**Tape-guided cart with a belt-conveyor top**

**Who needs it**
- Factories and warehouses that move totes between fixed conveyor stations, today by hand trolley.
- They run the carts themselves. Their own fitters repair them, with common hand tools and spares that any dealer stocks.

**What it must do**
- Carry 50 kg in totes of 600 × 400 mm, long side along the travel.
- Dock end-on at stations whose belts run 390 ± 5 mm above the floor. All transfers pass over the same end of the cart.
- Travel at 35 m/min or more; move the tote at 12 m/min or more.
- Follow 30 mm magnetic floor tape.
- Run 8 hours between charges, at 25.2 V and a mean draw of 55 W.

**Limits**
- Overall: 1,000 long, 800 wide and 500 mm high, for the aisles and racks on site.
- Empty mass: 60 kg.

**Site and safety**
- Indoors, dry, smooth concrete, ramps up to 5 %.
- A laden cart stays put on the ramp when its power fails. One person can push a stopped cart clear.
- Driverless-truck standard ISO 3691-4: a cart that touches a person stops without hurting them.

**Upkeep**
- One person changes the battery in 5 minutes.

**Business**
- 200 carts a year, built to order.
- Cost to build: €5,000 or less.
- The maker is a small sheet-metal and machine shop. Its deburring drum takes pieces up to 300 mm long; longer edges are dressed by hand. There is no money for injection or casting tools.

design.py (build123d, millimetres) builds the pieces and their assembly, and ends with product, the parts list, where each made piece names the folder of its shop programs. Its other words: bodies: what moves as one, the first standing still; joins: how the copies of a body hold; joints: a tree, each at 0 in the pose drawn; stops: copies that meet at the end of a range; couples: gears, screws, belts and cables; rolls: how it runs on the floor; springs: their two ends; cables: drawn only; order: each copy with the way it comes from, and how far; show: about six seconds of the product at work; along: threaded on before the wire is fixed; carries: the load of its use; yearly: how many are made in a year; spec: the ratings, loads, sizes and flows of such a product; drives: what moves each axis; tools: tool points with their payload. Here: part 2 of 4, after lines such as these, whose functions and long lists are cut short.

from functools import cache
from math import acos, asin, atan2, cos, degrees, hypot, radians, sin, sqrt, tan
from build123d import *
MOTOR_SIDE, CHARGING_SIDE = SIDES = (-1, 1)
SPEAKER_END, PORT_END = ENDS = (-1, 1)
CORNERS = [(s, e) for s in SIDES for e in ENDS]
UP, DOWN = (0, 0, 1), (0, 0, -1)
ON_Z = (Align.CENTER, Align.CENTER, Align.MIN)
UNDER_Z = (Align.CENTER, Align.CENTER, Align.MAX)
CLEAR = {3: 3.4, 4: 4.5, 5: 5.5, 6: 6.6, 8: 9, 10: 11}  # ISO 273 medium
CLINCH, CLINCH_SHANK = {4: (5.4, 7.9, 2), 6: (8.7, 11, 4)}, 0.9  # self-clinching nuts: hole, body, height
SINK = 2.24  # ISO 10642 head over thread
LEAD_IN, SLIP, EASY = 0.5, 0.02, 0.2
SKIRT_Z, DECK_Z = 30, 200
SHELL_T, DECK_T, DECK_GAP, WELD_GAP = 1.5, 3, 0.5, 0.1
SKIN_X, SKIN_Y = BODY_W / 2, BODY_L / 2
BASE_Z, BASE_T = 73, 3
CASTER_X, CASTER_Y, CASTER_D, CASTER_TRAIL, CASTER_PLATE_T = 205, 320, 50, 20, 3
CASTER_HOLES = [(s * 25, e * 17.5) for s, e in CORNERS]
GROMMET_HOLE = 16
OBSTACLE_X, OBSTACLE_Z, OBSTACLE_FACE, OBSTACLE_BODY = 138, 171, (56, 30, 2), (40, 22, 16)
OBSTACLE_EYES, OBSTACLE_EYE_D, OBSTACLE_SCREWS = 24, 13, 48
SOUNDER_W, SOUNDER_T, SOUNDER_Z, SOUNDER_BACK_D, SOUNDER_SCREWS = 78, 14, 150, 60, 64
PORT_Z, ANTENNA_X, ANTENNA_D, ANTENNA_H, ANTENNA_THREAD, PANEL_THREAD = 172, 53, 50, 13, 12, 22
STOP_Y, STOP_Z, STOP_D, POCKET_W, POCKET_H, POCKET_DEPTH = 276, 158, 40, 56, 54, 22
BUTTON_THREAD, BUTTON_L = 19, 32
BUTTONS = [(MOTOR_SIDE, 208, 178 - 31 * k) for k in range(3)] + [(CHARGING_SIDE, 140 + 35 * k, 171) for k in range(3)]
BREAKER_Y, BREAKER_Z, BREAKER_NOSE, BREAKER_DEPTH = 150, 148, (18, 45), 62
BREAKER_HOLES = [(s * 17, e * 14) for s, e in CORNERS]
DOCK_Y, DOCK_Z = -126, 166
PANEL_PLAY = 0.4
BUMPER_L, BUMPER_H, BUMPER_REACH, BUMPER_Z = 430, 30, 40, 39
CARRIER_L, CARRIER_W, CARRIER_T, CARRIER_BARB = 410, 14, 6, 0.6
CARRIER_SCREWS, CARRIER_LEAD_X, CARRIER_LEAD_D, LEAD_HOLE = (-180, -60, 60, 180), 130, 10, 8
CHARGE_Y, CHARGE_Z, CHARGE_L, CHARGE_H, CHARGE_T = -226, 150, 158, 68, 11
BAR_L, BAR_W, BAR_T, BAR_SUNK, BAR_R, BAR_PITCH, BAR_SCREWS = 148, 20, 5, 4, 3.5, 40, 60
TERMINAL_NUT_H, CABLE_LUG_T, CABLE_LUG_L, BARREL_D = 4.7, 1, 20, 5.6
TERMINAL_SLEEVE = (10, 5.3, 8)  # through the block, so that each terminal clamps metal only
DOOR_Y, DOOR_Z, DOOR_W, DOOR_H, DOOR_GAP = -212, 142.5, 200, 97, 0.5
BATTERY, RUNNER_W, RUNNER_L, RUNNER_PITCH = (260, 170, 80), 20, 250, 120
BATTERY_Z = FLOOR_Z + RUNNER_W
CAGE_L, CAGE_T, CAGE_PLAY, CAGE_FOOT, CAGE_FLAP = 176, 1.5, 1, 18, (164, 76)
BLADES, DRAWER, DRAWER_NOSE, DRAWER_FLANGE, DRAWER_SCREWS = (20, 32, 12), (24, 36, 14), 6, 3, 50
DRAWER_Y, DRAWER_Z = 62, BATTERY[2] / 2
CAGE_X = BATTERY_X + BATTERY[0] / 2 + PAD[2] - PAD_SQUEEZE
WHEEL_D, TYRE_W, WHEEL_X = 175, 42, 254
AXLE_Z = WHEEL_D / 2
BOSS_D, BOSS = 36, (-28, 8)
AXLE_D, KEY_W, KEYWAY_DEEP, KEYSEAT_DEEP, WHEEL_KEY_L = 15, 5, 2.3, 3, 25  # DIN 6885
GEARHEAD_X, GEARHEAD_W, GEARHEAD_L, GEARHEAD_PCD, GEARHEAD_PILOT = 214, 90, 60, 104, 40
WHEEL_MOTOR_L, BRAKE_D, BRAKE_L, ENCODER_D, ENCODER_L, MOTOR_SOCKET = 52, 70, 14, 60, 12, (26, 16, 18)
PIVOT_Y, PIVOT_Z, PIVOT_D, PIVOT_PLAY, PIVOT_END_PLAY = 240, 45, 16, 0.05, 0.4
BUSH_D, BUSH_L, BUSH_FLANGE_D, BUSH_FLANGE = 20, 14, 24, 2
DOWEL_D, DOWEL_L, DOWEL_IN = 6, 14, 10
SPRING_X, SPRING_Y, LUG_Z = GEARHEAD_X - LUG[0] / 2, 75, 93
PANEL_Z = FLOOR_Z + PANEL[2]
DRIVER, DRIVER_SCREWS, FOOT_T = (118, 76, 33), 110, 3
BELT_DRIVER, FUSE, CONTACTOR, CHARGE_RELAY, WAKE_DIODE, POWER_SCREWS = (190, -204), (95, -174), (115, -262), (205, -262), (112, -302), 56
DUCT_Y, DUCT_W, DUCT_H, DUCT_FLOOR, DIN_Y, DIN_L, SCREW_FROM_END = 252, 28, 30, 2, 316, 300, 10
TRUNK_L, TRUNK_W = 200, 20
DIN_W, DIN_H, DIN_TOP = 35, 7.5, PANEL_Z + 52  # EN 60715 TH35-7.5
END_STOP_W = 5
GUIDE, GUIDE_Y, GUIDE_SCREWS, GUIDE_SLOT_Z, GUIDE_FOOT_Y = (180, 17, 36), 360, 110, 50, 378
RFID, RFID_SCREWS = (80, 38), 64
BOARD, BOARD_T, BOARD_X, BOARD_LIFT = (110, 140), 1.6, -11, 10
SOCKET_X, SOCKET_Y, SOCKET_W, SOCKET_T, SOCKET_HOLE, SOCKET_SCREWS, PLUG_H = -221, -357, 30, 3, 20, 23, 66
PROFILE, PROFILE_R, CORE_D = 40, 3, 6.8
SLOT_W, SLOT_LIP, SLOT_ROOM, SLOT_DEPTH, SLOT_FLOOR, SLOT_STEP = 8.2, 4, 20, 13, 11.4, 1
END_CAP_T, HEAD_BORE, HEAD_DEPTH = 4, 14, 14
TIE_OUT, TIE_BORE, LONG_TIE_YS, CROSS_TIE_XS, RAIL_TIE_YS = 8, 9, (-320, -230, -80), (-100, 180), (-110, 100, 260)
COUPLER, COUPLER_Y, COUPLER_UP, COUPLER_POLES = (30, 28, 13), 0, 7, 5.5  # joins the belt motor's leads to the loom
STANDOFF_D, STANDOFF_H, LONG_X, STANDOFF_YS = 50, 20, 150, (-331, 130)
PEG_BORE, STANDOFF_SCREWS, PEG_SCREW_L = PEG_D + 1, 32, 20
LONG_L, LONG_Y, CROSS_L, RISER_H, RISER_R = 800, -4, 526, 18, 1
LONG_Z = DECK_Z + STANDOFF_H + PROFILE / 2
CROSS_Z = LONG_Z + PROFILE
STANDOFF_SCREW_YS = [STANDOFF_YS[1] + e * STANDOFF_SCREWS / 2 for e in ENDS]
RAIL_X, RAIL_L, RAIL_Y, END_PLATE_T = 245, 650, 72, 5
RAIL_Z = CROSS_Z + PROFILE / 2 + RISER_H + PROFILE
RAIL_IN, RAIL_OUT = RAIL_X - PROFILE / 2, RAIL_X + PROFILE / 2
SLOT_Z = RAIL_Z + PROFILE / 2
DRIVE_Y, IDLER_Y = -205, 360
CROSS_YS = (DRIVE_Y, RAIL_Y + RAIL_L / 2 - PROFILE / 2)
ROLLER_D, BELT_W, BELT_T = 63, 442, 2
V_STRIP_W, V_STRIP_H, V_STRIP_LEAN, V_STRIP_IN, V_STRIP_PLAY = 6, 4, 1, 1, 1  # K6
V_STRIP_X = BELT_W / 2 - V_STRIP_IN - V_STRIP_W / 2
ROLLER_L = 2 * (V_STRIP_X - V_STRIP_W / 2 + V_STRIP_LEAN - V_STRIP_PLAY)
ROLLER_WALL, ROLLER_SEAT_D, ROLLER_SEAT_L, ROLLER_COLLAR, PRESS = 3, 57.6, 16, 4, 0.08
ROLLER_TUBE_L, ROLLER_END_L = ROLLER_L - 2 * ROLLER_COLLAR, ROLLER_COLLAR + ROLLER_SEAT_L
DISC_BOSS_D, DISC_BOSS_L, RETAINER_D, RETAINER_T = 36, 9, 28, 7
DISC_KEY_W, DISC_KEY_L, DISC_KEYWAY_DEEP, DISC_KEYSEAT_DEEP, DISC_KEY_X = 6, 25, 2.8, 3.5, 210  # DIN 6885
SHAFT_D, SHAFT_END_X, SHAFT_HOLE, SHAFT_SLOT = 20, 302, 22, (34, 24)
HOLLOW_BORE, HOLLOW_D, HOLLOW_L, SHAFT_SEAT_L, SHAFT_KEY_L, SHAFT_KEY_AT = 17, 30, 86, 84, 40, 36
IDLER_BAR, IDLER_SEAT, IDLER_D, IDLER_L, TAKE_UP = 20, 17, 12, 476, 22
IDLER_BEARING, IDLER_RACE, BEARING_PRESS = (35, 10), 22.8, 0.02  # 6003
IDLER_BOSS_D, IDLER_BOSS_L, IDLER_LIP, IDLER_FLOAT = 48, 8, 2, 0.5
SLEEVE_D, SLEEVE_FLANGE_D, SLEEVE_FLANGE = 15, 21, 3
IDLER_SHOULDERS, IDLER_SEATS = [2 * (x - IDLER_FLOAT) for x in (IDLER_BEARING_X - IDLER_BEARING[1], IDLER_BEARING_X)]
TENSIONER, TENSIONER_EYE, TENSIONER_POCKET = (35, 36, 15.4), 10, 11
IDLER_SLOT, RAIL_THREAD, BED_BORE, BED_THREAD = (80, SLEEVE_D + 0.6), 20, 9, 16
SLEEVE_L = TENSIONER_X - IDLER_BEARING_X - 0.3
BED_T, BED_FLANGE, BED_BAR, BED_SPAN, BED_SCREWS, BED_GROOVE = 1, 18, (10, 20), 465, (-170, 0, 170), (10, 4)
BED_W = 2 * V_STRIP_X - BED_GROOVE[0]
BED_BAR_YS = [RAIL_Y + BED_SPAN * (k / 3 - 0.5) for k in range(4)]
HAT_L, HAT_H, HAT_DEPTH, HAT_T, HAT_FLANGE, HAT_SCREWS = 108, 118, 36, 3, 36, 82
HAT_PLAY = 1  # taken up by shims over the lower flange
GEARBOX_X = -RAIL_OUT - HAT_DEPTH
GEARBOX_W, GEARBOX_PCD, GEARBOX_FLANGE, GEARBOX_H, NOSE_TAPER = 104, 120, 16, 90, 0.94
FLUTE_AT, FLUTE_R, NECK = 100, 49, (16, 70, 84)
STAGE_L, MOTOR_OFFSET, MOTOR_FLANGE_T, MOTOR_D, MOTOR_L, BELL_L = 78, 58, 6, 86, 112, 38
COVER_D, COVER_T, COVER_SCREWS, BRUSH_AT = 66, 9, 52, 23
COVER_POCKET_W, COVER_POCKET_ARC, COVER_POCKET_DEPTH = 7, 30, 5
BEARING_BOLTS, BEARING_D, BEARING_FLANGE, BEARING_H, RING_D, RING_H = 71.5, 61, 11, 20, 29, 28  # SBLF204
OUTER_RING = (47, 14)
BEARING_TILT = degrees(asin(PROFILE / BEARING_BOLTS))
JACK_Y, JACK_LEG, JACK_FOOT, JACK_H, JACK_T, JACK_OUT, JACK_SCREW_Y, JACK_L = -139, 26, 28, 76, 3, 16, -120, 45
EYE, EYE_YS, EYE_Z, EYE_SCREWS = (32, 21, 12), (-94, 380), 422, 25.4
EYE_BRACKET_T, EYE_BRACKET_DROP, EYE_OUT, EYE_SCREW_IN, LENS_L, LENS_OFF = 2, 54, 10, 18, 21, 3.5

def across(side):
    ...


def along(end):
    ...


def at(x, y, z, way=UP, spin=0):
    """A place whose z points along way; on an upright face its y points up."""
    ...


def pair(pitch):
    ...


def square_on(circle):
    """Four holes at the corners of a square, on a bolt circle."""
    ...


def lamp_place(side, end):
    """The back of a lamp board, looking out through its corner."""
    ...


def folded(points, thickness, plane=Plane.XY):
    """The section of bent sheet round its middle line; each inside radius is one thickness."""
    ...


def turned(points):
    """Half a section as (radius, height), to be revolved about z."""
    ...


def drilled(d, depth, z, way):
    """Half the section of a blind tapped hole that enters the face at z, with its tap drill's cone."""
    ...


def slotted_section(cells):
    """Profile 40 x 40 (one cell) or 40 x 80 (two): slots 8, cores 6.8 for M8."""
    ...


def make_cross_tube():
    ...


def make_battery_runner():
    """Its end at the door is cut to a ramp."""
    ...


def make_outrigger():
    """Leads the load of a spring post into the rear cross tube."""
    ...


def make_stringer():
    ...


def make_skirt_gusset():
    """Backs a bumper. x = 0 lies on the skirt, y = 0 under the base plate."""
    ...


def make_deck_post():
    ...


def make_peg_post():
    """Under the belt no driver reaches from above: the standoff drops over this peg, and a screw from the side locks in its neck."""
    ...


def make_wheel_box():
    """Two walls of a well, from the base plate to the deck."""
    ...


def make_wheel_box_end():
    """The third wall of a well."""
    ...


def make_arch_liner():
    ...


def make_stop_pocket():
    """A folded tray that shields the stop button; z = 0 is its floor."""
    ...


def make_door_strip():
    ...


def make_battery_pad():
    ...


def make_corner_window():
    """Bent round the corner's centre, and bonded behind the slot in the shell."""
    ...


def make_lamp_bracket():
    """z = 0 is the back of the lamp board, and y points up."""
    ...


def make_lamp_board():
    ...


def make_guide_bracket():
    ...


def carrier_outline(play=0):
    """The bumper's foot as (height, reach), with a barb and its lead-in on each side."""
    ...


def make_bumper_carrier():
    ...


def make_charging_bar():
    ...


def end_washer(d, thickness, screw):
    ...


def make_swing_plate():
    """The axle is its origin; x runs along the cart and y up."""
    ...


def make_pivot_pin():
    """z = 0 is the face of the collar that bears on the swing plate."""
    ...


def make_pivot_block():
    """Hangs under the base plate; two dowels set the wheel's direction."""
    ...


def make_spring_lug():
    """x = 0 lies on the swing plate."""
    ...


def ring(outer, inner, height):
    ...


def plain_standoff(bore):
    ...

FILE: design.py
def make_standoff():
    return plain_standoff(CLEAR[8])


def make_rear_standoff():
    """Screwed under the long rail; its locking screw comes in along x"""
    with BuildPart() as standoff:
        add(plain_standoff(PEG_BORE))
        chamfer(standoff.edges().filter_by(GeomType.CIRCLE).group_by(Axis.Z)[0].sort_by(SortBy.RADIUS)[0], 1)
        with GridLocations(0, STANDOFF_SCREWS, 1, 2):
            Hole(8 / 2)
        with Locations(at(0, 0, STANDOFF_H / 2, across(1))):
            Cylinder(8 / 2, STANDOFF_D, align=ON_Z, mode=Mode.SUBTRACT)
    return standoff.part


def support_rail(length, from_above, from_below):
    """A 40 x 40 rail along x; each screw's head sinks just below the floor of the slot."""
    with BuildPart() as rail:
        extrude(Plane.YZ * slotted_section(1), amount=length / 2, both=True)
        with Locations(*[at(x, 0, PROFILE / 2) for x in from_above], *[at(x, 0, -PROFILE / 2, DOWN) for x in from_below]):
            CounterBoreHole(CLEAR[8] / 2, HEAD_BORE / 2, HEAD_DEPTH)
    return rail.part


def make_long_rail():
    return support_rail(LONG_L, [y - LONG_Y for y in (STANDOFF_YS[0], *STANDOFF_SCREW_YS)], [])


def make_cross_rail():
    return support_rail(CROSS_L, [s * LONG_X for s in SIDES], [s * RAIL_X for s in SIDES])


def make_riser_block():
    with BuildPart() as block:
        with BuildSketch():
            RectangleRounded(PROFILE, PROFILE, RISER_R)
        extrude(amount=RISER_H)
        Hole(CLEAR[8] / 2)
    return block.part


def make_charging_side_rail():
    """Along y, with +x outside. The drive shaft passes through it, and the idler's shaft through its inner wall."""
    half, idler = PROFILE / 2, IDLER_Y - RAIL_Y
    with BuildPart() as rail:
        extrude(Plane.XZ * slotted_section(2), amount=RAIL_L / 2, both=True)
        with BuildSketch(Plane.YZ):
            with Locations((DRIVE_Y - RAIL_Y, 0)):
                SlotOverall(*SHAFT_SLOT)
        extrude(amount=half, both=True, mode=Mode.SUBTRACT)
        with BuildSketch(Plane.YZ.offset(-half)):
            with Locations((idler - TAKE_UP, 0)):
                SlotOverall(*IDLER_SLOT, align=(Align.MIN, Align.CENTER))
        extrude(amount=SLOT_LIP, mode=Mode.SUBTRACT)
        with Locations(*[at(half, y - RAIL_Y, half, across(1)) for y in BED_BAR_YS]):
            CounterBoreHole(CLEAR[5] / 2, BED_BORE / 2, SLOT_DEPTH)
        with Locations(*[at(0, e * RAIL_L / 2, s * half, along(e)) for s, e in CORNERS]):
            Cylinder(8 / 2, RAIL_THREAD, align=UNDER_Z, mode=Mode.SUBTRACT)
    return rail.part


def make_motor_side_rail():
    with BuildPart() as rail:
        add(make_charging_side_rail())
        mirror(about=Plane.YZ, mode=Mode.REPLACE)
    return rail.part


def make_end_plate():
    with BuildPart() as plate:
        with BuildSketch():
            RectangleRounded(PROFILE, 2 * PROFILE, PROFILE_R)
            with GridLocations(0, PROFILE, 1, 2):
                Circle(CLEAR[8] / 2, mode=Mode.SUBTRACT)
        extrude(amount=END_PLATE_T)
    return plate.part


def make_tension_plate():
    with BuildPart() as plate:
        add(make_end_plate())
        Hole(CLEAR[10] / 2)
    return plate.part


def make_tension_block():
    """Slides in the rail's cavity; the idler's shaft enters at the origin, from -x."""
    w, length, h = TENSIONER
    with BuildPart() as block:
        with Locations((0, -TENSIONER_EYE, 0)):
            Box(w, length, h, align=(Align.MIN, Align.MIN, Align.CENTER))
        with Locations(at(0, 0, 0, across(-1))):
            Cylinder((IDLER_D + EASY) / 2, TENSIONER_POCKET, align=UNDER_Z, mode=Mode.SUBTRACT)
        with Locations(at(w / 2, 0, 0, along(1))):
            Hole(10 / 2)
    return block.part


def make_bed_bar():
    with BuildPart() as bar:
        with BuildSketch(Plane.YZ):
            RectangleRounded(*BED_BAR, 1)
        extrude(amount=RAIL_IN, both=True)
        with Locations(*[at(s * RAIL_IN, 0, 0, across(s)) for s in SIDES]):
            Cylinder(5 / 2, BED_THREAD, align=UNDER_Z, mode=Mode.SUBTRACT)
        with Locations(*[at(x, 0, 0, along(1)) for x in BED_SCREWS]):
            Hole(5 / 2)
        with Locations((0, 0, BED_BAR[1] / 2)), GridLocations(2 * V_STRIP_X, 0, 2, 1):
            Box(BED_GROOVE[0], BED_BAR[0], BED_GROOVE[1], align=UNDER_Z, mode=Mode.SUBTRACT)  # room for the belt's V strips
    return bar.part


def make_slider_bed():
    """z = 0 is the middle of the bars that carry it."""
    half, top = (BED_SPAN + BED_BAR[0] + BED_T) / 2, (BED_BAR[1] + BED_T) / 2
    with BuildPart() as bed:
        extrude(folded([(-half, top - BED_FLANGE), (-half, top), (half, top), (half, top - BED_FLANGE)], BED_T, Plane.YZ), amount=BED_W / 2, both=True)
        with Locations(*[at(x, 0, 0, along(1)) for x in BED_SCREWS]):
            Hole(CLEAR[5] / 2)
    return bed.part


def make_roller_tube():
    with BuildPart() as tube:
        Cylinder(ROLLER_D / 2, ROLLER_TUBE_L)
        Hole(ROLLER_D / 2 - ROLLER_WALL)
        with Locations(at(0, 0, ROLLER_TUBE_L / 2), at(0, 0, -ROLLER_TUBE_L / 2, DOWN)):
            Cylinder(ROLLER_SEAT_D / 2, ROLLER_SEAT_L + 1, align=UNDER_Z, mode=Mode.SUBTRACT)
        ends = tube.edges().filter_by(GeomType.CIRCLE).group_by(Axis.Z)
        chamfer([end.sort_by(SortBy.RADIUS)[0] for end in (ends[0], ends[-1])], LEAD_IN)
    return tube.part


def roller_end():
    """Pressed into the tube up to its collar; z = 0 is its outer face, whose tapered rim guides a V strip."""
    r, seat = ROLLER_D / 2, (ROLLER_SEAT_D + PRESS) / 2
    with BuildPart() as end:
        revolve(turned([(0, 0), (r - V_STRIP_H, 0), (r, -V_STRIP_LEAN), (r, -ROLLER_COLLAR), (seat, -ROLLER_COLLAR), (seat, LEAD_IN - ROLLER_END_L),
                        (seat - LEAD_IN, -ROLLER_END_L), (0, -ROLLER_END_L)]), Axis.Z)
    return end.part


def make_roller_disc():
    """Keyed to the drive shaft, with a set screw on the key."""
    with BuildPart() as disc:
        add(roller_end())
        Cylinder(DISC_BOSS_D / 2, DISC_BOSS_L, align=ON_Z)
        Hole((SHAFT_D + SLIP) / 2)
        chamfer(disc.edges().filter_by(GeomType.CIRCLE).group_by(Axis.Z)[0].sort_by(SortBy.RADIUS)[0], LEAD_IN)
        Box(SHAFT_D / 2 + DISC_KEYWAY_DEEP, DISC_KEY_W, 2 * ROLLER_END_L, align=(Align.MIN, Align.CENTER, Align.CENTER), mode=Mode.SUBTRACT)
        with Locations(at(0, 0, DISC_BOSS_L / 2, across(1))):
            Cylinder(5 / 2, DISC_BOSS_D, align=ON_Z, mode=Mode.SUBTRACT)
    return disc.part


def make_drive_shaft():
    """One length of bright bar h9 through the roller, both bearings and the gearbox; z = 0 is the roller's middle."""
    shoulder, end = -GEARBOX_X, SHAFT_SEAT_L - GEARBOX_X
    keyseats = [(HOLLOW_BORE / 2 - KEYSEAT_DEEP, shoulder + SHAFT_KEY_AT, SHAFT_KEY_L, KEY_W),
                *[(SHAFT_D / 2 - DISC_KEYSEAT_DEEP, s * DISC_KEY_X, DISC_KEY_L, DISC_KEY_W) for s in SIDES]]
    with BuildPart() as shaft:
        with Locations((0, 0, -SHAFT_END_X)):
            Cylinder(SHAFT_D / 2, SHAFT_END_X + shoulder, align=ON_Z)
        chamfer(shaft.edges().filter_by(GeomType.CIRCLE).sort_by(Axis.Z)[-1], LEAD_IN)
        Cylinder((HOLLOW_BORE - SLIP) / 2, end, align=ON_Z)
        rims = shaft.edges().filter_by(GeomType.CIRCLE).sort_by(Axis.Z)
        chamfer([rims[0], rims[-1]], 1)
        revolve(drilled(8, SHAFT_HOLE, end, -1), Axis.Z, mode=Mode.SUBTRACT)
        revolve(drilled(8, SHAFT_HOLE, -SHAFT_END_X, 1), Axis.Z, mode=Mode.SUBTRACT)
        for floor, z, length, width in keyseats:
            with BuildSketch(Plane.YZ.offset(floor)):
                with Locations((0, z)):
                    SlotOverall(length, width, rotation=90)
            extrude(amount=width, mode=Mode.SUBTRACT)
    return shaft.part


def make_shaft_retainer():
    """Holds the belt gearbox on its shaft, and each swing plate on its pin."""
    return end_washer(RETAINER_D, RETAINER_T, 8)


def make_idler_hub():
    """Its bearing is pressed in from behind, up to the lip of the boss."""
    d, width = IDLER_BEARING
    seat, lip = (d - BEARING_PRESS) / 2, IDLER_BOSS_L - IDLER_LIP
    with BuildPart() as hub:
        add(roller_end())
        Cylinder(IDLER_BOSS_D / 2, IDLER_BOSS_L, align=ON_Z)
        revolve(turned([(0, lip), (seat, lip), (seat, lip - width), (seat + LEAD_IN, lip - width - 1), (seat + LEAD_IN, -ROLLER_END_L), (0, -ROLLER_END_L)]),
                Axis.Z, mode=Mode.SUBTRACT)
        Hole(d / 2 - 2)
    return hub.part


def make_idler_shaft():
    """Each end has a bearing's seat, and a pin for the tension block."""
    with BuildPart() as shaft:
        for d, length in ((IDLER_D, IDLER_L), (IDLER_SEAT, IDLER_SEATS)):
            Cylinder((d - SLIP / 2) / 2, length)
            chamfer(shaft.edges(Select.LAST).filter_by(GeomType.CIRCLE).group_by(SortBy.RADIUS)[-1], LEAD_IN)
        Cylinder(IDLER_BAR / 2, IDLER_SHOULDERS)
    return shaft.part


def make_idler_sleeve():
    """Its flange bears on the bearing's inner ring, and its neck passes through the rail's slot."""
    with BuildPart() as sleeve:
        Cylinder(SLEEVE_D / 2, SLEEVE_L, align=ON_Z)
        Cylinder(SLEEVE_FLANGE_D / 2, SLEEVE_FLANGE, align=ON_Z)
        Hole((IDLER_D + EASY) / 2)
    return sleeve.part


def make_motor_bracket():
    """A hat that straddles the rail. z = 0 carries the gearbox, z points outboard and y up."""
    t = HAT_T
    wall, side = t / 2 - HAT_DEPTH, (HAT_H - t) / 2
    upper, lower = [[(way * flange, -HAT_DEPTH - HAT_FLANGE), (way * flange, wall), (way * side, wall), (way * side, -t / 2)]
                    for way, flange in ((1, PROFILE + t / 2), (-1, PROFILE + HAT_PLAY + t / 2))]
    with BuildPart() as bracket:
        extrude(folded(upper + lower[::-1], t, Plane.YZ), amount=HAT_L / 2, both=True)
        with Locations((0, -PROFILE, t - HAT_DEPTH + 1)):
            Box(PROFILE + 2, 20, 2 * HAT_FLANGE, align=UNDER_Z, mode=Mode.SUBTRACT)  # room for the riser block
        Cylinder(HOLLOW_D / 2 + 2, t, align=UNDER_Z, mode=Mode.SUBTRACT)
        with Locations(*square_on(GEARBOX_PCD)):
            Cylinder(CLEAR[8] / 2, t, align=UNDER_Z, mode=Mode.SUBTRACT)
        with Locations(*[at(s * HAT_SCREWS / 2, 0, -HAT_DEPTH - PROFILE / 2, along(1)) for s in SIDES]):
            Hole(CLEAR[6] / 2)
    return bracket.part


def make_jack_bracket():
    """Its heel is the origin: the foot lies along y on the rail, the leg stands out along x."""
    t = JACK_T
    with BuildPart() as bracket:
        extrude(folded([(JACK_LEG, t / 2), (t / 2, t / 2), (t / 2, JACK_FOOT)], t), amount=JACK_H / 2, both=True)
        fillet(bracket.edges().filter_by(Axis.Y).group_by(Axis.X)[-1], 6)
        with Locations(*[at(0, JACK_SCREW_Y - JACK_Y, s * PROFILE / 2, across(1)) for s in SIDES], *[at(JACK_OUT, 0, s * 28, along(1)) for s in SIDES]):
            Cylinder(CLEAR[6] / 2, 2 * t, mode=Mode.SUBTRACT)
        with Locations(at(JACK_OUT, 0, 0, along(1))):
            Cylinder(6 / 2, 2 * t, mode=Mode.SUBTRACT)
    return bracket.part


def make_load_sensor_bracket():
    """x = 0 lies on the rail, z = 0 carries the sensor."""
    t = EYE_BRACKET_T
    with BuildPart() as bracket:
        extrude(folded([(t / 2, -EYE_BRACKET_DROP), (t / 2, -t / 2), (EYE_OUT - EYE[1] - 2, -t / 2)], t, Plane.XZ), amount=EYE[0] / 2, both=True)
        fillet(bracket.edges().filter_by(Axis.X).group_by(Axis.Z)[0], 4)
        with Locations(at(0, 0, SLOT_Z - EYE_Z, across(1))):
            Hole(CLEAR[6] / 2)
        with Locations(*[(EYE_OUT - EYE_SCREW_IN, s * EYE_SCREWS / 2) for s in SIDES]):
            Hole(CLEAR[3] / 2)
    return bracket.part


# ---------------------------------------------------------------- standard parts

def keyed_screw(section, flats, top, depth):
    with BuildPart() as screw:
        revolve(turned(section), Axis.Z)
        with BuildSketch(Plane.XY.offset(top)):
            RegularPolygon(flats / 2, 6, major_radius=False)
        extrude(amount=-depth, mode=Mode.SUBTRACT)
    return screw.part


def shank(d, length):
    return [(0, -length), (0.4 * d, -length), (d / 2, 0.1 * d - length)]


@cache
def cap_screw(d, length):
    head, flats = {3: (5.5, 2.5), 4: (7, 3), 5: (8.5, 4), 6: (10, 5), 8: (13, 6)}[d]
    return keyed_screw([*shank(d, length), (d / 2, 0), (head / 2, 0), (head / 2, 0.9 * d), (head / 2 - 0.1 * d, d), (0, d)], flats, d, 0.55 * d)


@cache
def button_screw(d, length):
    head, flats, h = *{3: (5.7, 2), 5: (9.5, 3), 6: (10.5, 4), 8: (14, 5)}[d], 0.55 * d
    dome = [(head / 2, 0.15 * h), (0.45 * head, 0.4 * h), (0.24 * head, h), (0, h)]
    return keyed_screw([*shank(d, length), (d / 2, 0), (head / 2, 0), *dome], flats, h, 0.6 * h)


@cache
def flat_screw(d, length):
    r = SINK * d / 2
    return keyed_screw([*shank(d, length), (d / 2, d / 2 - r), (r, 0), (0, 0)], {4: 2.5, 5: 3, 6: 4, 8: 5}[d], 0, 0.45 * d)


@cache
def set_screw(d, length):
    return keyed_screw([*shank(d, length), (d / 2, 0), (0, 0)], d / 2, 0, 0.4 * d)


@cache
def hexagon(flats, height, bore=0, stud=None, collar=0):
    """A nut (bore), a lock nut (collar), a bolt (stud as diameter and length) or a spacer (both)."""
    with BuildPart() as part:
        with BuildSketch():
            RegularPolygon(flats / 2, 6, major_radius=False)
        extrude(amount=height)
        if collar:
            Cylinder(0.46 * flats, height + collar, align=ON_Z)
        if stud:
            Cylinder(stud[0] / 2, stud[1], align=UNDER_Z)
        if bore:
            with Locations((0, 0, 2 if stud else 0)):
                Cylinder(bore / 2, height + collar, align=ON_Z, mode=Mode.SUBTRACT)
    return part.part


def make_clinch_nut(d):
    hole, body, height = CLINCH[d]
    with BuildPart() as nut:
        Cylinder(body / 2, height, align=ON_Z)
        Cylinder(hole / 2, CLINCH_SHANK, align=UNDER_Z)
        Hole(d / 2)
    return nut.part


def make_key(length, width=KEY_W):
    """DIN 6885 A, along z, standing on x = 0."""
    with BuildPart() as key:
        with BuildSketch(Plane.YZ):
            SlotOverall(length, width, rotation=90)
        extrude(amount=width)
    return key.part


def make_dowel():
    with BuildPart() as dowel:
        Cylinder(DOWEL_D / 2, DOWEL_L, align=ON_Z)
        chamfer(dowel.edges().filter_by(GeomType.CIRCLE), 0.1 * DOWEL_D)
    return dowel.part


def make_slot_nut(d):
    """For slot 8, along x; z = 0 is the face of the profile."""
    flank = [(3.9, -1), (3.9, -SLOT_LIP), (8, -SLOT_LIP), (8, -7.5), (5, -11)]
    with BuildPart() as nut:
        with BuildSketch(Plane.YZ):
            Polygon(*flank[::-1], *[(-u, v) for u, v in flank], align=None)
        extrude(amount=d + 1, both=True)
        Hole(d / 2)
    return nut.part


def make_end_cap():
    with BuildPart() as cap:
        with BuildSketch():
            RectangleRounded(PROFILE, PROFILE, PROFILE_R)
        extrude(amount=END_CAP_T)
        chamfer(cap.edges().group_by(Axis.Z)[-1], 1.5)
        with Locations((0, 0, END_CAP_T)):
            Cone(2.5, 3.5, 1, align=UNDER_Z, mode=Mode.SUBTRACT)
        Cylinder((CORE_D + 0.04) / 2, 9, align=UNDER_Z)  # the pin has crush ribs
    return cap.part


def slot_foot():
    """Locks in slot 8 by a quarter turn; z = 0 is the face of the profile."""
    neck = SLOT_W - 0.4
    with BuildPart() as foot:
        Cylinder(neck / 2, SLOT_LIP, align=UNDER_Z)
        with Locations((0, 0, -SLOT_LIP)):
            Box(neck, 14, 2.5, align=UNDER_Z)
    return foot.part


def make_lead_coupler():
    """The leads enter its ends, along x."""
    length, height, depth = COUPLER
    with BuildPart() as coupler:
        with BuildSketch():
            with Locations((0, COUPLER_UP)):
                RectangleRounded(length, height, 6)
        extrude(amount=depth)
        fillet(coupler.edges().group_by(Axis.Z)[-1], 2)
        add(slot_foot())
    return coupler.part


def make_tie_block():
    """Its cable tie runs round x."""
    with BuildPart() as tie:
        Box(12, 14, 3, align=ON_Z)
        add(slot_foot())
        with BuildSketch(Plane.YZ):
            with Locations((0, TIE_OUT)):
                Circle(TIE_BORE / 2 + 1.2)
                Circle(TIE_BORE / 2, mode=Mode.SUBTRACT)
        extrude(amount=2, both=True)
    return tie.part

def make_cable_lug():
    with BuildPart() as lug:
        with BuildSketch():
            Circle(5)
            Rectangle(CABLE_LUG_L - 4, BARREL_D - 1, align=(Align.MIN, Align.CENTER))
            Circle(5.3 / 2, mode=Mode.SUBTRACT)
        extrude(amount=CABLE_LUG_T)
        with Locations(at(CABLE_LUG_L, 0, BARREL_D / 2, across(1))):
            Cylinder(BARREL_D / 2, 9, align=UNDER_Z)
    return lug.part


def make_pivot_bush():
    with BuildPart() as bush:
        Cylinder(BUSH_FLANGE_D / 2, BUSH_FLANGE, align=ON_Z)
        Cylinder((BUSH_D + 0.04) / 2, BUSH_L, align=UNDER_Z)
        Hole(PIVOT_D / 2)
    return bush.part


def make_grommet(hole, wall, tail):
    r, lip = hole / 2, 1.5
    with BuildPart() as grommet:
        revolve(turned([(r - 2, -tail), (r - 0.2, -tail), (r + 0.7, 0), (r, 0), (r, wall), (r + 2, wall), (r + 2, wall + lip), (r - 2, wall + lip)]), Axis.Z)
    return grommet.part


# ---------------------------------------------------------------- bought units

def make_wheel_gearmotor():
    """z = 0 is the gearhead's face."""
    with BuildPart() as unit:
        with BuildSketch():
            RectangleRounded(GEARHEAD_W, GEARHEAD_W, 6)
        extrude(amount=-GEARHEAD_L)
        with BuildSketch(Plane.XY.offset(-GEARHEAD_L)) as stator:
            Rectangle(GEARHEAD_W - 4, GEARHEAD_W - 4)
            chamfer(stator.vertices(), 12)
        extrude(stator.sketch, amount=-WHEEL_MOTOR_L)
        with Locations((0, 0, -GEARHEAD_L - WHEEL_MOTOR_L)):
            Cylinder(BRAKE_D / 2, BRAKE_L, align=UNDER_Z)
            Cylinder(ENCODER_D / 2, BRAKE_L + ENCODER_L, align=UNDER_Z)
        with Locations((0, GEARHEAD_W / 2, -GEARHEAD_L - WHEEL_MOTOR_L / 2)):
            Box(*MOTOR_SOCKET)
        Cylinder(GEARHEAD_PILOT / 2, 5, align=ON_Z)
        Cylinder(10.1, 60, mode=Mode.SUBTRACT)
        with Locations(*square_on(GEARHEAD_PCD)):
            Cylinder(6 / 2, 14, align=UNDER_Z, mode=Mode.SUBTRACT)
    return unit.part


AXLE_COLLAR = WHEEL_X + BOSS[0] - GEARHEAD_X
AXLE_END = WHEEL_X + BOSS[1] - 1.5 - GEARHEAD_X
AXLE_KEY_AT = AXLE_COLLAR + 2 + WHEEL_KEY_L / 2


def make_wheel_axle():
    r = (AXLE_D - SLIP) / 2
    with BuildPart() as axle:
        revolve(turned([(0, -30), (10, -30), (10, AXLE_COLLAR), (r, AXLE_COLLAR), (r, AXLE_END - LEAD_IN),
                        (r - LEAD_IN, AXLE_END), (3, AXLE_END), (3, AXLE_END - 16), (0, AXLE_END - 16)]), Axis.Z)
        with BuildSketch(Plane.YZ.offset(AXLE_D / 2 - KEYSEAT_DEEP)):
            with Locations((0, AXLE_KEY_AT)):
                SlotOverall(WHEEL_KEY_L, KEY_W, rotation=90)
        extrude(amount=KEY_W, mode=Mode.SUBTRACT)
    return axle.part


def make_caster_plate():
    with BuildPart() as plate:
        with BuildSketch():
            RectangleRounded(66, 50, 6)
            with Locations(*CASTER_HOLES):
                Circle(CLEAR[6] / 2, mode=Mode.SUBTRACT)
        extrude(amount=-CASTER_PLATE_T)
        Cylinder(20, 10, align=UNDER_Z)
    return plate.part


def make_caster_fork():
    axle = (CASTER_TRAIL, CASTER_D / 2 - BASE_Z)
    with BuildPart() as fork:
        with BuildSketch(Plane.YZ):
            Polygon((-16, -13), (axle[0] - 7, axle[1] - 7), (axle[0] + 8, axle[1] - 7), (axle[0] + 8, axle[1] + 7), (16, -13), align=None)
        extrude(amount=13, both=True)
        Box(21, 100, 200, mode=Mode.SUBTRACT)
        with Locations((0, 0, -10)):
            Cylinder(21, 4, align=UNDER_Z)
        with Locations(at(0, *axle, across(1))):
            Cylinder(4, 30)
    return fork.part


def make_caster_wheel():
    with BuildPart() as wheel:
        Cylinder(CASTER_D / 2, 20)
        fillet(wheel.edges().filter_by(GeomType.CIRCLE), 3)
        Hole(4.05)
    return wheel.part


def make_belt_gearbox():
    """z points outboard along the roller's axis, and the motor lies toward -x."""
    half = GEARBOX_W / 2
    with BuildPart() as box:
        for z, size in ((0, 1), (GEARBOX_H, NOSE_TAPER)):
            with BuildSketch(Plane.XY.offset(z)) as nose:
                Rectangle(size * GEARBOX_W, size * GEARBOX_W)
                with PolarLocations(size * FLUTE_AT, 4, 45):
                    Circle(size * FLUTE_R, mode=Mode.SUBTRACT)  # a flute along each corner clears the screws
                fillet(nose.vertices(), 5)
        loft(ruled=True)
        fillet(box.edges().group_by(Axis.Z)[-1], 2)
        with BuildSketch():
            RectangleRounded(GEARBOX_W, GEARBOX_W, 4)
        extrude(amount=GEARBOX_FLANGE)
        with BuildPart(mode=Mode.ADD) as stage:
            with BuildSketch(Plane.YZ.offset(1 - half)):
                with Locations((0, MOTOR_OFFSET)):
                    RectangleRounded(GEARBOX_W, GEARBOX_W, 6)
            extrude(amount=-STAGE_L - 1)
            fillet(stage.edges().group_by(Axis.X)[-1], 4)
            with BuildSketch(Plane.YZ.offset(1 - half)):
                with Locations((0, MOTOR_OFFSET)):
                    RectangleRounded(*NECK[1:], 6)
            extrude(amount=NECK[0])
            fillet(stage.edges().group_by(Axis.X)[-1], 2)
        Hole(HOLLOW_D / 2 + 0.1)
        with Locations(*square_on(GEARBOX_PCD)):
            Cylinder(CLEAR[8] / 2, GEARBOX_FLANGE, align=ON_Z, mode=Mode.SUBTRACT)
        with Locations(*from_above(pair(COVER_SCREWS), GEARBOX_H)):
            Cylinder(3 / 2, 8, align=UNDER_Z, mode=Mode.SUBTRACT)
        with Locations(*[at(-half - STAGE_L, y, MOTOR_OFFSET + z, across(-1)) for y, z in square_on(GEARBOX_PCD)]):
            Cylinder(8 / 2, 20, align=UNDER_Z, mode=Mode.SUBTRACT)
    return box.part


def make_hollow_shaft():
    with BuildPart() as shaft:
        Cylinder(HOLLOW_D / 2, HOLLOW_L, align=ON_Z)
        Hole(HOLLOW_BORE / 2)
        Box(HOLLOW_BORE / 2 + KEYWAY_DEEP, KEY_W, HOLLOW_L, align=(Align.MIN, Align.CENTER, Align.MIN), mode=Mode.SUBTRACT)
    return shaft.part


def make_shaft_cover():
    with BuildPart() as cover:
        Cylinder(COVER_D / 2, COVER_T, align=ON_Z)
        fillet(cover.edges().sort_by(Axis.Z)[-1], 1)
        with Locations((0, 0, COVER_T)):
            Cylinder(COVER_D / 2 - 2, 1, align=UNDER_Z, mode=Mode.SUBTRACT)
        Cylinder(HOLLOW_D / 2 + 2, COVER_T - 3, align=ON_Z, mode=Mode.SUBTRACT)
        with Locations(*from_above(pair(COVER_SCREWS), COVER_T)):
            CounterBoreHole(CLEAR[3] / 2, 4, COVER_T - 2)
        with BuildLine(mode=Mode.PRIVATE) as pocket:
            CenterArc((0, 0), COVER_SCREWS / 2, -COVER_POCKET_ARC / 2, COVER_POCKET_ARC)
        with BuildSketch(Plane.XY.offset(COVER_T)):
            with PolarLocations(0, 4, 45):
                SlotArc(pocket.edge(), COVER_POCKET_W)
        extrude(amount=-COVER_POCKET_DEPTH, mode=Mode.SUBTRACT)
    return cover.part


def make_motor_flange():
    with BuildPart() as flange:
        with BuildSketch():
            RectangleRounded(GEARBOX_W, GEARBOX_W, 6)
            with Locations(*square_on(GEARBOX_PCD)):
                Circle(CLEAR[8] / 2, mode=Mode.SUBTRACT)
        extrude(amount=MOTOR_FLANGE_T)
    return flange.part


def make_belt_motor():
    with BuildPart() as motor:
        Cylinder(MOTOR_D / 2, MOTOR_L, align=ON_Z)
    return motor.part


def make_motor_bell():
    with BuildPart() as bell:
        Cylinder(MOTOR_D / 2 + 0.5, BELL_L, align=ON_Z)
        fillet(bell.edges().sort_by(Axis.Z)[-1], 3)
        Cylinder(MOTOR_D / 2 + 1.5, 6, align=ON_Z)  # the rim that sits on the motor's can
        with Locations(at(0, 0, BRUSH_AT, along(1))):
            Cylinder(13, MOTOR_D + 6)  # brush holders
    return bell.part


def make_brush_cap():
    with BuildPart() as cap:
        Cylinder(10, 2, align=ON_Z)
        with Locations((0, 0, 2)):
            Box(2, 14, 2, mode=Mode.SUBTRACT)
    return cap.part


def make_bearing_housing():
    r, ear, reach = BEARING_D / 2, 10, BEARING_BOLTS / 2
    lean = acos((r - ear) / reach)
    flank = [(reach + ear * cos(lean), ear * sin(lean)), (r * cos(lean), r * sin(lean))]
    upper = flank + [(-x, y) for x, y in flank[::-1]]
    with BuildPart() as housing:
        Cylinder(r, BEARING_H, align=ON_Z)
        fillet(housing.edges().sort_by(Axis.Z)[-1], 3)
        with BuildSketch():
            Polygon(*upper, *[(-x, -y) for x, y in upper], align=None)
            with GridLocations(BEARING_BOLTS, 0, 2, 1):
                Circle(ear)
        extrude(amount=BEARING_FLANGE)
        with Locations(*[(s * reach, 0, BEARING_FLANGE) for s in SIDES]):
            Cylinder(7.5, BEARING_H, align=ON_Z, mode=Mode.SUBTRACT)
            Hole(CLEAR[8] / 2)
        Hole(OUTER_RING[0] / 2)
    return housing.part


def make_bearing_inner_ring():
    with BuildPart() as inner:
        with Locations((0, 0, 3)):
            Cylinder(RING_D / 2, RING_H - 3, align=ON_Z)
        Hole(SHAFT_D / 2)
        with Locations(at(0, 0, RING_H - 5, across(1)), at(0, 0, RING_H - 5, along(1))):
            Cylinder(5 / 2, RING_D, align=ON_Z, mode=Mode.SUBTRACT)
    return inner.part


def make_belt():
    span, r = IDLER_Y - DRIVE_Y, ROLLER_D / 2
    flank = [(V_STRIP_W / 2, r), (V_STRIP_W / 2 - V_STRIP_LEAN, r - V_STRIP_H)]
    with BuildPart() as belt:
        with BuildSketch(Plane.YZ):
            SlotCenterToCenter(span, ROLLER_D + 2 * BELT_T)
            SlotCenterToCenter(span, ROLLER_D, mode=Mode.SUBTRACT)
        extrude(amount=BELT_W / 2, both=True)
        with BuildSketch(Plane.XZ.offset(-span / 2), mode=Mode.PRIVATE) as strips:
            with GridLocations(2 * V_STRIP_X, 0, 2, 1):
                Polygon(*flank[::-1], *[(-x, z) for x, z in flank], align=None)
        with BuildPart(mode=Mode.PRIVATE) as half_loop:
            extrude(strips.sketch, amount=span, dir=along(-1))
            revolve(strips.sketch, Axis((0, span / 2, 0), across(-1)), 180)
        with Locations(Rot(0, 0, 0), Rot(180, 0, 0)):
            add(half_loop.part)
    return belt.part


def make_load_sensor():
    """x = 0 is its back; it looks toward -x, and its lead leaves toward +y."""
    length, depth, height = EYE
    with BuildPart() as sensor:
        Box(depth, length, height, align=(Align.MAX, Align.CENTER, Align.CENTER))
        fillet(sensor.edges().filter_by(Axis.Y), 1)
        with Locations(at(0, 0, 0, across(1))):
            Box(length - 4, height - 3, 0.5, align=UNDER_Z, mode=Mode.SUBTRACT)
            with Locations((4, 0)):
                Cylinder(3.5, 3)  # adjuster
                Box(1, 5, 2, align=ON_Z, mode=Mode.SUBTRACT)
        with Locations(at(-depth / 3, -length / 2, 0, along(-1))):
            Cylinder(3, 1, align=UNDER_Z, mode=Mode.SUBTRACT)  # indicator
        with Locations(*[(-EYE_SCREW_IN, s * EYE_SCREWS / 2) for s in SIDES]):
            Hole(3 / 2)
    return sensor.part


def make_load_sensor_lens():
    with BuildPart() as lens:
        with BuildSketch():
            RectangleRounded(LENS_L, EYE[2] - 3, 1)
        extrude(amount=0.8)
    return lens.part


def make_bumper():
    half = BUMPER_H / 2
    with BuildPart() as edge:
        with BuildSketch(Plane.YZ):
            with BuildLine():
                Polyline((0, 0), (half, 0), (half, 12))
                TangentArc((half, 12), (2, BUMPER_REACH - 3), tangent=(0, 1))
                Polyline((2, BUMPER_REACH - 3), (1.5, BUMPER_REACH), (0, BUMPER_REACH))
                mirror(about=Plane.YZ)
            make_face()
        extrude(amount=BUMPER_L / 2, both=True)
        with BuildSketch(Plane.YZ):
            Polygon(*carrier_outline(), align=None)
            Rectangle(LEAD_HOLE, CARRIER_T + 2, align=(Align.CENTER, Align.MIN))
        extrude(amount=CARRIER_L / 2 + 0.5, both=True, mode=Mode.SUBTRACT)
    return edge.part


def make_obstacle_sensor():
    with BuildPart() as sensor:
        with BuildSketch():
            RectangleRounded(*OBSTACLE_FACE[:2], 4)
            with GridLocations(OBSTACLE_SCREWS, 0, 2, 1):
                Circle(CLEAR[3] / 2, mode=Mode.SUBTRACT)
        extrude(amount=OBSTACLE_FACE[2])
        with BuildSketch():
            RectangleRounded(*OBSTACLE_BODY[:2], 3)
        extrude(amount=-OBSTACLE_BODY[2])
        with BuildSketch(Plane.XY.offset(OBSTACLE_FACE[2])):
            RectangleRounded(OBSTACLE_SCREWS - 6, OBSTACLE_FACE[1] - 6, 4)
        extrude(amount=-0.6, mode=Mode.SUBTRACT)
        with GridLocations(OBSTACLE_EYES, 0, 2, 1):
            Cylinder(OBSTACLE_EYE_D / 2 + 2, OBSTACLE_FACE[2] + 1.5, align=ON_Z)
            Cylinder(OBSTACLE_EYE_D / 2, OBSTACLE_FACE[2] + 1.5, align=ON_Z, mode=Mode.SUBTRACT)
    return sensor.part


def make_transducer():
    with BuildPart() as face:
        Cylinder(OBSTACLE_EYE_D / 2, OBSTACLE_FACE[2] + 1, align=ON_Z)
    return face.part


def make_sounder():
    grille, slots, pitch = 31, 11, 5.4
    with BuildPart() as sounder:
        with BuildSketch():
            RectangleRounded(SOUNDER_W, SOUNDER_W, 3)
        extrude(amount=SOUNDER_T)
        chamfer(sounder.edges().group_by(Axis.Z)[-1], 2)
        with BuildSketch(Plane.XY.offset(SOUNDER_T)):
            for k in range(slots):
                y = (k - slots // 2) * pitch
                with Locations((0, y)):
                    SlotOverall(2 * sqrt(grille ** 2 - y ** 2), 2.4)
        extrude(amount=-5, mode=Mode.SUBTRACT)
        Cylinder(SOUNDER_BACK_D / 2, 24, align=UNDER_Z)
        with GridLocations(SOUNDER_SCREWS, SOUNDER_SCREWS, 2, 2):
            Cylinder(4 / 2, 9, align=ON_Z, mode=Mode.SUBTRACT)
    return sounder.part


def panel_device(thread, length, head):
    """A barrel behind z = 0 and a turned head, as (radius, height), before it."""
    with BuildPart() as device:
        revolve(turned([(0, -length), (thread / 2, -length), (thread / 2, 0), *head]), Axis.Z)
    return device.part


def make_stop_button():
    r = STOP_D / 2
    with BuildPart() as button:
        add(panel_device(PANEL_THREAD, 40, [(15, 0), (15, 8), (13, 8), (13, 20), (r, 23), (r, 32), (0, 33)]))
        fillet(button.edges().filter_by(GeomType.CIRCLE).sort_by(Axis.Z)[-1], 3)
    return button.part


def make_push_button():
    return panel_device(BUTTON_THREAD, BUTTON_L, [(12, 0), (12, 1), (10.5, 2.5), (8.5, 2.5), (8.5, 1.5), (7.5, 1.5), (7.5, 2.5), (0, 2.5)])


def make_release_socket():
    """Takes the hand switch that frees the brakes; drawn with its bridging plug in."""
    return panel_device(BUTTON_THREAD, BUTTON_L, [(12, 0), (12, 3), (10, 3), (10, 10), (0, 10)])


def make_antenna():
    with BuildPart() as antenna:
        add(panel_device(ANTENNA_THREAD, 14, [(ANTENNA_D / 2, 0), (ANTENNA_D / 2 - 1.5, ANTENNA_H), (0, ANTENNA_H)]))
        fillet(antenna.edges().filter_by(GeomType.CIRCLE).sort_by(Axis.Z)[-1], 3)
    return antenna.part


def make_service_socket():
    with BuildPart() as socket:
        add(panel_device(PANEL_THREAD, 26, [(14, 0), (14, 7), (12, 9), (0, 9)]))
        with BuildSketch(Plane.XY.offset(3)):
            SlotOverall(38, 9, rotation=75)  # hinge and tab of its rubber cap
        extrude(amount=4)
    return socket.part


def make_dock_sensor():
    return panel_device(ANTENNA_THREAD, 30, [(10, 0), (10, 4), (8, 6), (0, 6)])


def make_breaker():
    """A one-pole breaker in its panel bracket; z = 0 is the inside of the shell."""
    w, h = BREAKER_NOSE
    with BuildPart() as breaker:
        Box(w, h, SHELL_T + 1, align=ON_Z)
        Box(w, 78, BREAKER_DEPTH, align=UNDER_Z)
        with BuildSketch():
            RectangleRounded(44, 40, 2)
            with Locations(*BREAKER_HOLES):
                Circle(3 / 2, mode=Mode.SUBTRACT)
        extrude(amount=-3)
        with Locations((0, -9.5, SHELL_T + 1)):
            Box(w - 4, 19, 8, mode=Mode.SUBTRACT)
        with Locations(at(0, -9.5, 0, across(1))):
            Cylinder(1.5, w - 1, mode=Mode.SUBTRACT)
    return breaker.part


def make_breaker_toggle():
    with BuildPart() as toggle:
        with BuildSketch(Plane.YZ):
            Polygon((-19, 0), (-19, -4), (0, -4), (0, 0), (-5, 4), (-14, 9), (-18, 8), align=None)
        extrude(amount=BREAKER_NOSE[0] / 2 - 2, both=True)
        with Locations(at(0, -9.5, -SHELL_T - 1, across(1))):
            Cylinder(1.5, BREAKER_NOSE[0] - 1)  # pivot
    return toggle.part


def make_deck_socket():
    with BuildPart() as socket:
        with BuildSketch():
            RectangleRounded(SOCKET_W, SOCKET_W, 3)
            with GridLocations(SOCKET_SCREWS, SOCKET_SCREWS, 2, 2):
                Circle(CLEAR[3] / 2, mode=Mode.SUBTRACT)
        extrude(amount=SOCKET_T)
        Cylinder(PANEL_THREAD / 2, 16, align=ON_Z)
        Cylinder(SOCKET_HOLE / 2 - 0.5, 14, align=UNDER_Z)
    return socket.part


def make_deck_plug():
    with BuildPart() as plug:
        revolve(turned([(0, 16), (PANEL_THREAD / 2, 16), (PANEL_THREAD / 2, 7), (14, 7), (14, 25), (11.5, 26), (11.5, 34), (13, 35), (13, 46),
                        (9, 52), (8, PLUG_H), (0, PLUG_H)]), Axis.Z)
    return plug.part


def make_dust_cap():
    """The socket's cap on its tether, which lies under the plug."""
    with BuildPart() as cap:
        with Locations(at(-17, 0, 25, across(-1))):
            Cylinder(14, 9, align=ON_Z)
        fillet(cap.edges().filter_by(GeomType.CIRCLE), 1.5)
        with Locations((-21, 0, SOCKET_T)):
            Cylinder(2, 10, align=ON_Z)
        with BuildSketch(Plane.XY.offset(SOCKET_T)):
            Circle(13)
            Rectangle(23, 5, align=(Align.MAX, Align.CENTER))
            Circle(PANEL_THREAD / 2 + 0.2, mode=Mode.SUBTRACT)
        extrude(amount=1)
    return cap.part


def make_battery():
    with BuildPart() as pack:
        Box(*BATTERY, align=ON_Z)
        fillet(pack.edges().filter_by(Axis.X), 4)
        with Locations(at(BATTERY[0] / 2, DRAWER_Y, DRAWER_Z, across(1))):
            Box(*BLADES, align=ON_Z)  # plug for power and data
        with BuildSketch(Plane.XY.offset(BATTERY[2] - 14)):  # pull strap
            with Locations((-BATTERY[0] / 2, 0)):
                RectangleRounded(26, 100, 10)
                RectangleRounded(23, 97, 8.5, mode=Mode.SUBTRACT)
        extrude(amount=10)
    return pack.part


def make_battery_connector():
    """The pack plugs itself in as it slides home; z = 0 lies on the cage's flap."""
    w, h, back = DRAWER
    with BuildPart() as socket:
        with BuildSketch():
            RectangleRounded(w, DRAWER_SCREWS + 10, 3)
            with GridLocations(0, DRAWER_SCREWS, 1, 2):
                Circle(CLEAR[3] / 2, mode=Mode.SUBTRACT)
        extrude(amount=DRAWER_FLANGE)
        with Locations((0, 0, -DRAWER_NOSE)):
            Box(w, h, DRAWER_NOSE + back, align=ON_Z)
            Box(BLADES[0] + PANEL_PLAY, BLADES[1] + PANEL_PLAY, BLADES[2] - 2, align=ON_Z, mode=Mode.SUBTRACT)
        chamfer(socket.faces().sort_by(Axis.Z)[0].inner_wires()[0].edges(), 1.5)
    return socket.part


def footed(length, width, screws):
    with BuildPart() as foot:
        with BuildSketch():
            RectangleRounded(length, width, 3)
            with GridLocations(screws, 0, 2, 1):
                Circle(CLEAR[4] / 2, mode=Mode.SUBTRACT)
        extrude(amount=FOOT_T)
    return foot.part


def make_motor_driver():
    length, width, height = DRIVER
    with BuildPart() as driver:
        add(footed(length + 2, width, DRIVER_SCREWS))
        Box(length - 20, width, height - 13, align=ON_Z)  # its ledges carry the terminals
        Box(length - 20, width - 26, height - 6, align=ON_Z)
        with GridLocations(0, 8, 1, 7):
            Box(length - 20, 2, height, align=ON_Z)
    return driver.part


def make_fuse_holder():
    with BuildPart() as holder:
        add(footed(POWER_SCREWS + 12, 26, POWER_SCREWS))
        Box(44, 24, 24, align=ON_Z)
    return holder.part


def make_contactor():
    with BuildPart() as contactor:
        add(footed(POWER_SCREWS + 12, 30, POWER_SCREWS))
        Cylinder(21, 50, align=ON_Z)
        with GridLocations(20, 0, 2, 1):
            Cylinder(3, 58, align=ON_Z)
    return contactor.part


def make_charge_relay():
    with BuildPart() as relay:
        add(footed(POWER_SCREWS + 12, 30, POWER_SCREWS))
        Box(34, 30, 38, align=ON_Z)
    return relay.part


def make_wake_up_diode():
    with BuildPart() as module:
        add(footed(POWER_SCREWS + 12, 26, POWER_SCREWS))
        Box(40, 22, 18, align=ON_Z)
    return module.part


def make_trickle_resistor():
    with BuildPart() as resistor:
        add(footed(POWER_SCREWS + 12, 26, POWER_SCREWS))
        Box(46, 16, 13, align=ON_Z)
        with GridLocations(0, 7, 1, 3):
            Box(46, 2, 16, align=ON_Z)
    return resistor.part


def make_din_rail():
    hat = [(-DIN_W / 2, DIN_H - 0.5), (-13, DIN_H - 0.5), (-13, 0.5), (13, 0.5), (13, DIN_H - 0.5), (DIN_W / 2, DIN_H - 0.5)]
    with BuildPart() as rail:
        extrude(folded(hat, 1, Plane.YZ), amount=DIN_L / 2, both=True)
        with Locations(*pair(DIN_L - 2 * SCREW_FROM_END)):
            Hole(CLEAR[4] / 2)
    return rail.part


def din_unit(width, nose, span=90, shoulder=DIN_TOP - PANEL_Z):
    """A housing that clips on the rail, with terminals on both shoulders."""
    with BuildPart() as unit:
        with BuildSketch(Plane.YZ):
            with Locations((0, 4)):
                Rectangle(span, shoulder - 4, align=(Align.CENTER, Align.MIN))
                Rectangle(45, shoulder - 4 + nose, align=(Align.CENTER, Align.MIN))
            with Locations((0, DIN_H)):
                Rectangle(DIN_W, 1, align=(Align.CENTER, Align.MAX), mode=Mode.SUBTRACT)
                Rectangle(DIN_W - 1.2, DIN_H, align=(Align.CENTER, Align.MAX), mode=Mode.SUBTRACT)
        extrude(amount=width / 2, both=True)
    return unit.part


def make_cable_duct(length, width):
    pitch = 20
    with BuildPart() as duct:
        Box(length, width, DUCT_H, align=ON_Z)
        with Locations((0, 0, DUCT_FLOOR)):
            Box(length, width - 3, DUCT_H, align=ON_Z, mode=Mode.SUBTRACT)
        with Locations((0, 0, 8)), GridLocations(pitch, 0, length // pitch - 1, 1):
            Box(6, width, DUCT_H, align=ON_Z, mode=Mode.SUBTRACT)
        with Locations(*pair(length - 2 * SCREW_FROM_END)):
            Hole(CLEAR[4] / 2)
    return duct.part


def make_guide_sensor():
    with BuildPart() as sensor:
        Box(*GUIDE, align=(Align.CENTER, Align.MAX, Align.MIN))
        fillet(sensor.edges().filter_by(Axis.X), 2)
        with Locations(*[at(s * GUIDE_SCREWS / 2, 0, GUIDE_SLOT_Z - SKIRT_Z, along(1)) for s in SIDES]):
            Cylinder(4 / 2, 9, align=UNDER_Z, mode=Mode.SUBTRACT)
    return sensor.part


def make_rfid_reader():
    w, h = RFID
    with BuildPart() as reader:
        with BuildSketch():
            RectangleRounded(w, w, 5)
        extrude(amount=h - 4)
        with Locations((0, 0, 16)), GridLocations(w, w, 2, 2):
            Box(30, 30, h, align=ON_Z, mode=Mode.SUBTRACT)
        Cylinder(w / 2 - 5, h, align=ON_Z)
        with GridLocations(RFID_SCREWS, RFID_SCREWS, 2, 2):
            Hole(CLEAR[4] / 2)
    return reader.part


# ---------------------------------------------------------------- places

def on_side(side, y, z, out=0):
    """On a long side of the shell, looking out."""
    return at(side * (SKIN_X + out), y, z, across(side))


def on_end(end, x, z, out=0):
    return at(x, end * (SKIN_Y + out), z, along(end))


def on_axle(side, x):
    return at(side * x, 0, AXLE_Z, across(side))


def on_pivot(side, x, way=1):
    return at(side * x, PIVOT_Y, PIVOT_Z, across(side * way))


def on_roller(y, x, side):
    return at(x, y, RAIL_Z, across(side))


def on_spring(side, z):
    return Pos(side * SPRING_X, SPRING_Y, z)


def behind(place, depth):
    """The place of a nut or screw on the far side of a wall."""
    return place * Pos(0, 0, -depth) * Rot(180, 0, 0)


def from_above(holes, z):
    return [at(x, y, z) for x, y in holes]


def from_below(holes, z):
    return [at(x, y, z, DOWN) for x, y in holes]


def spread(places, holes, z):
    return [p * Pos(x, y, z) for p in places for x, y in holes]


TURN = {SPEAKER_END: Rot(0, 0, 180), PORT_END: Rot(0, 0, 0)}
DOOR = on_side(MOTOR_SIDE, DOOR_Y, DOOR_Z, -SHELL_T)
CHARGER = on_side(CHARGING_SIDE, CHARGE_Y, CHARGE_Z)
BREAKER = on_side(MOTOR_SIDE, BREAKER_Y, BREAKER_Z, -SHELL_T)
SOUNDER = on_end(SPEAKER_END, 0, SOUNDER_Z)
OBSTACLES = [on_end(e, s * OBSTACLE_X, OBSTACLE_Z) for e in ENDS for s in SIDES]
STOPS = [on_side(s, STOP_Y, STOP_Z, -POCKET_DEPTH) for s in SIDES]
PUSHES = [on_side(*b) for b in BUTTONS]
ANTENNAS = [on_end(PORT_END, s * ANTENNA_X, PORT_Z) for s in SIDES]
SERVICE = on_end(PORT_END, 0, PORT_Z)
DOCK = on_side(CHARGING_SIDE, DOCK_Y, DOCK_Z)
LAMPS = [lamp_place(*c) for c in CORNERS]
CASTERS = [Pos(s * CASTER_X, e * CASTER_Y, BASE_Z) for s, e in CORNERS]
BAR_HOLES, TERMINAL_HOLES = [[(k * BAR_SCREWS, s * BAR_PITCH / 2) for k in row for s in SIDES] for row in (ENDS, [0])]
BAR_SEAT = CHARGE_T - BAR_SUNK
BAR_TERMINALS = [behind(p, TERMINAL_SLEEVE[2]) for p in spread([CHARGER], TERMINAL_HOLES, BAR_SEAT)]
CONNECTOR = at(CAGE_X + CAGE_T, DOOR_Y + DRAWER_Y, BATTERY_Z + DRAWER_Z, across(1))
CONNECTOR_HOLES = [(0, s * DRAWER_SCREWS / 2) for s in SIDES]
GEARBOX = on_roller(DRIVE_Y, GEARBOX_X, MOTOR_SIDE)
MOTOR_Y = DRIVE_Y + GEARBOX_W / 2 + STAGE_L
BELL_Y = MOTOR_Y + MOTOR_FLANGE_T + MOTOR_L
MOTOR = at(GEARBOX_X - MOTOR_OFFSET, MOTOR_Y, RAIL_Z, along(1))
BEARINGS = [on_roller(DRIVE_Y, s * RAIL_OUT, s) for s in SIDES]
BEARING_HOLES = [(s * BEARING_BOLTS / 2 * cos(radians(BEARING_TILT)), s * PROFILE / 2) for s in SIDES]
RAIL_ENDS = {e: [at(s * RAIL_X, RAIL_Y + e * RAIL_L / 2, RAIL_Z, along(e)) for s in SIDES] for e in ENDS}
RISERS = [(s * RAIL_X, y) for s in SIDES for y in CROSS_YS]
CROSSINGS = [(s * LONG_X, y) for s in SIDES for y in CROSS_YS]
HAT_FEET = [at(-RAIL_X, DRIVE_Y + e * HAT_SCREWS / 2, RAIL_Z + way[2] * PROFILE, way, 90) for way in (UP, DOWN) for e in ENDS]
JACK_FEET = [at(RAIL_OUT, JACK_SCREW_Y, RAIL_Z + s * PROFILE / 2, across(1)) for s in SIDES]
EYE_FEET = [at(RAIL_OUT, y, SLOT_Z, across(1)) for y in EYE_YS]
EYES = [Pos(RAIL_OUT + EYE_OUT, y, EYE_Z + EYE[2] / 2) * Rot(turn, 0, 0) for y, turn in zip(EYE_YS, (0, 180))]
EYE_HOLES = [(RAIL_OUT + EYE_OUT - EYE_SCREW_IN, y + s * EYE_SCREWS / 2) for y in EYE_YS for s in SIDES]
DRIVE_SHAFT = on_roller(DRIVE_Y, 0, MOTOR_SIDE)
DISCS = [DRIVE_SHAFT * at(0, 0, -s * ROLLER_L / 2, (0, 0, -s)) for s in SIDES]
TIES = [*[("Long rail-1", at(-LONG_X - PROFILE / 2, y, LONG_Z, across(-1))) for y in LONG_TIE_YS],
        *[("Cross rail-1", at(x, CROSS_YS[0] + PROFILE / 2, CROSS_Z, along(1))) for x in CROSS_TIE_XS],
        *[("Charging side rail-1", at(RAIL_X, y, RAIL_Z - PROFILE, DOWN, 90)) for y in RAIL_TIE_YS]]
COUPLER_FOOT = at(-LONG_X - PROFILE / 2, COUPLER_Y, LONG_Z, across(-1))

if __name__ == "__main__":
    m3, m4, m6, m8 = button_screw(3, 6), cap_screw(4, 8), cap_screw(6, 20), cap_screw(8, 20)
    nut_6, nut_8, spacer = make_slot_nut(6), make_slot_nut(8), hexagon(5.5, BOARD_LIFT, 3, (3, 6))
    lock_nut_3, lock_nut_5, lock_nut_8 = hexagon(5.5, 2.4, 3, collar=1.6), hexagon(8, 4.7, 5, collar=1.5), hexagon(13, 6.8, 8, collar=2.4)
    clinch_4, clinch_6, outrigger, gusset, retainer = make_clinch_nut(4), make_clinch_nut(6), make_outrigger(), make_skirt_gusset(), make_shaft_retainer()
    trunk, end_stop, tie, cable_lug = make_cable_duct(TRUNK_L, TRUNK_W), din_unit(END_STOP_W, 0, 56, 35), make_tie_block(), make_cable_lug()
    housing, bearing_outer, bearing_inner = make_bearing_housing(), ring(OUTER_RING[0], RING_D + 0.1, OUTER_RING[1]), make_bearing_inner_ring()
    panel_nut_12, panel_nut_19, panel_nut_22 = hexagon(17, 4, ANTENNA_THREAD), hexagon(22, 3, BUTTON_THREAD), hexagon(27, 4, PANEL_THREAD)
    tube, runner, stringer, post, liner = make_cross_tube(), make_battery_runner(), make_stringer(), make_deck_post(), make_arch_liner()
    pocket, strip, window, pad, bar = make_stop_pocket(), make_door_strip(), make_corner_window(), make_battery_pad(), make_charging_bar()
    lamp_bracket, lamp, carrier, bumper = make_lamp_bracket(), make_lamp_board(), make_bumper_carrier(), make_bumper()
    guide, guide_bracket, grommet, driver = make_guide_sensor(), make_guide_bracket(), make_grommet(GROMMET_HOLE, BASE_T, 2), make_motor_driver()
    obstacle, transducer, stop, push, antenna = make_obstacle_sensor(), make_transducer(), make_stop_button(), make_push_button(), make_antenna()
    caster, fork, caster_wheel = make_caster_plate(), make_caster_fork(), make_caster_wheel()
    wheel_box, wheel_box_end, peg_post, rear_standoff, dowel = make_wheel_box(), make_wheel_box_end(), make_peg_post(), make_rear_standoff(), make_dowel()
    swing, pin, block, bush, lug = make_swing_plate(), make_pivot_pin(), make_pivot_block(), make_pivot_bush(), make_spring_lug()
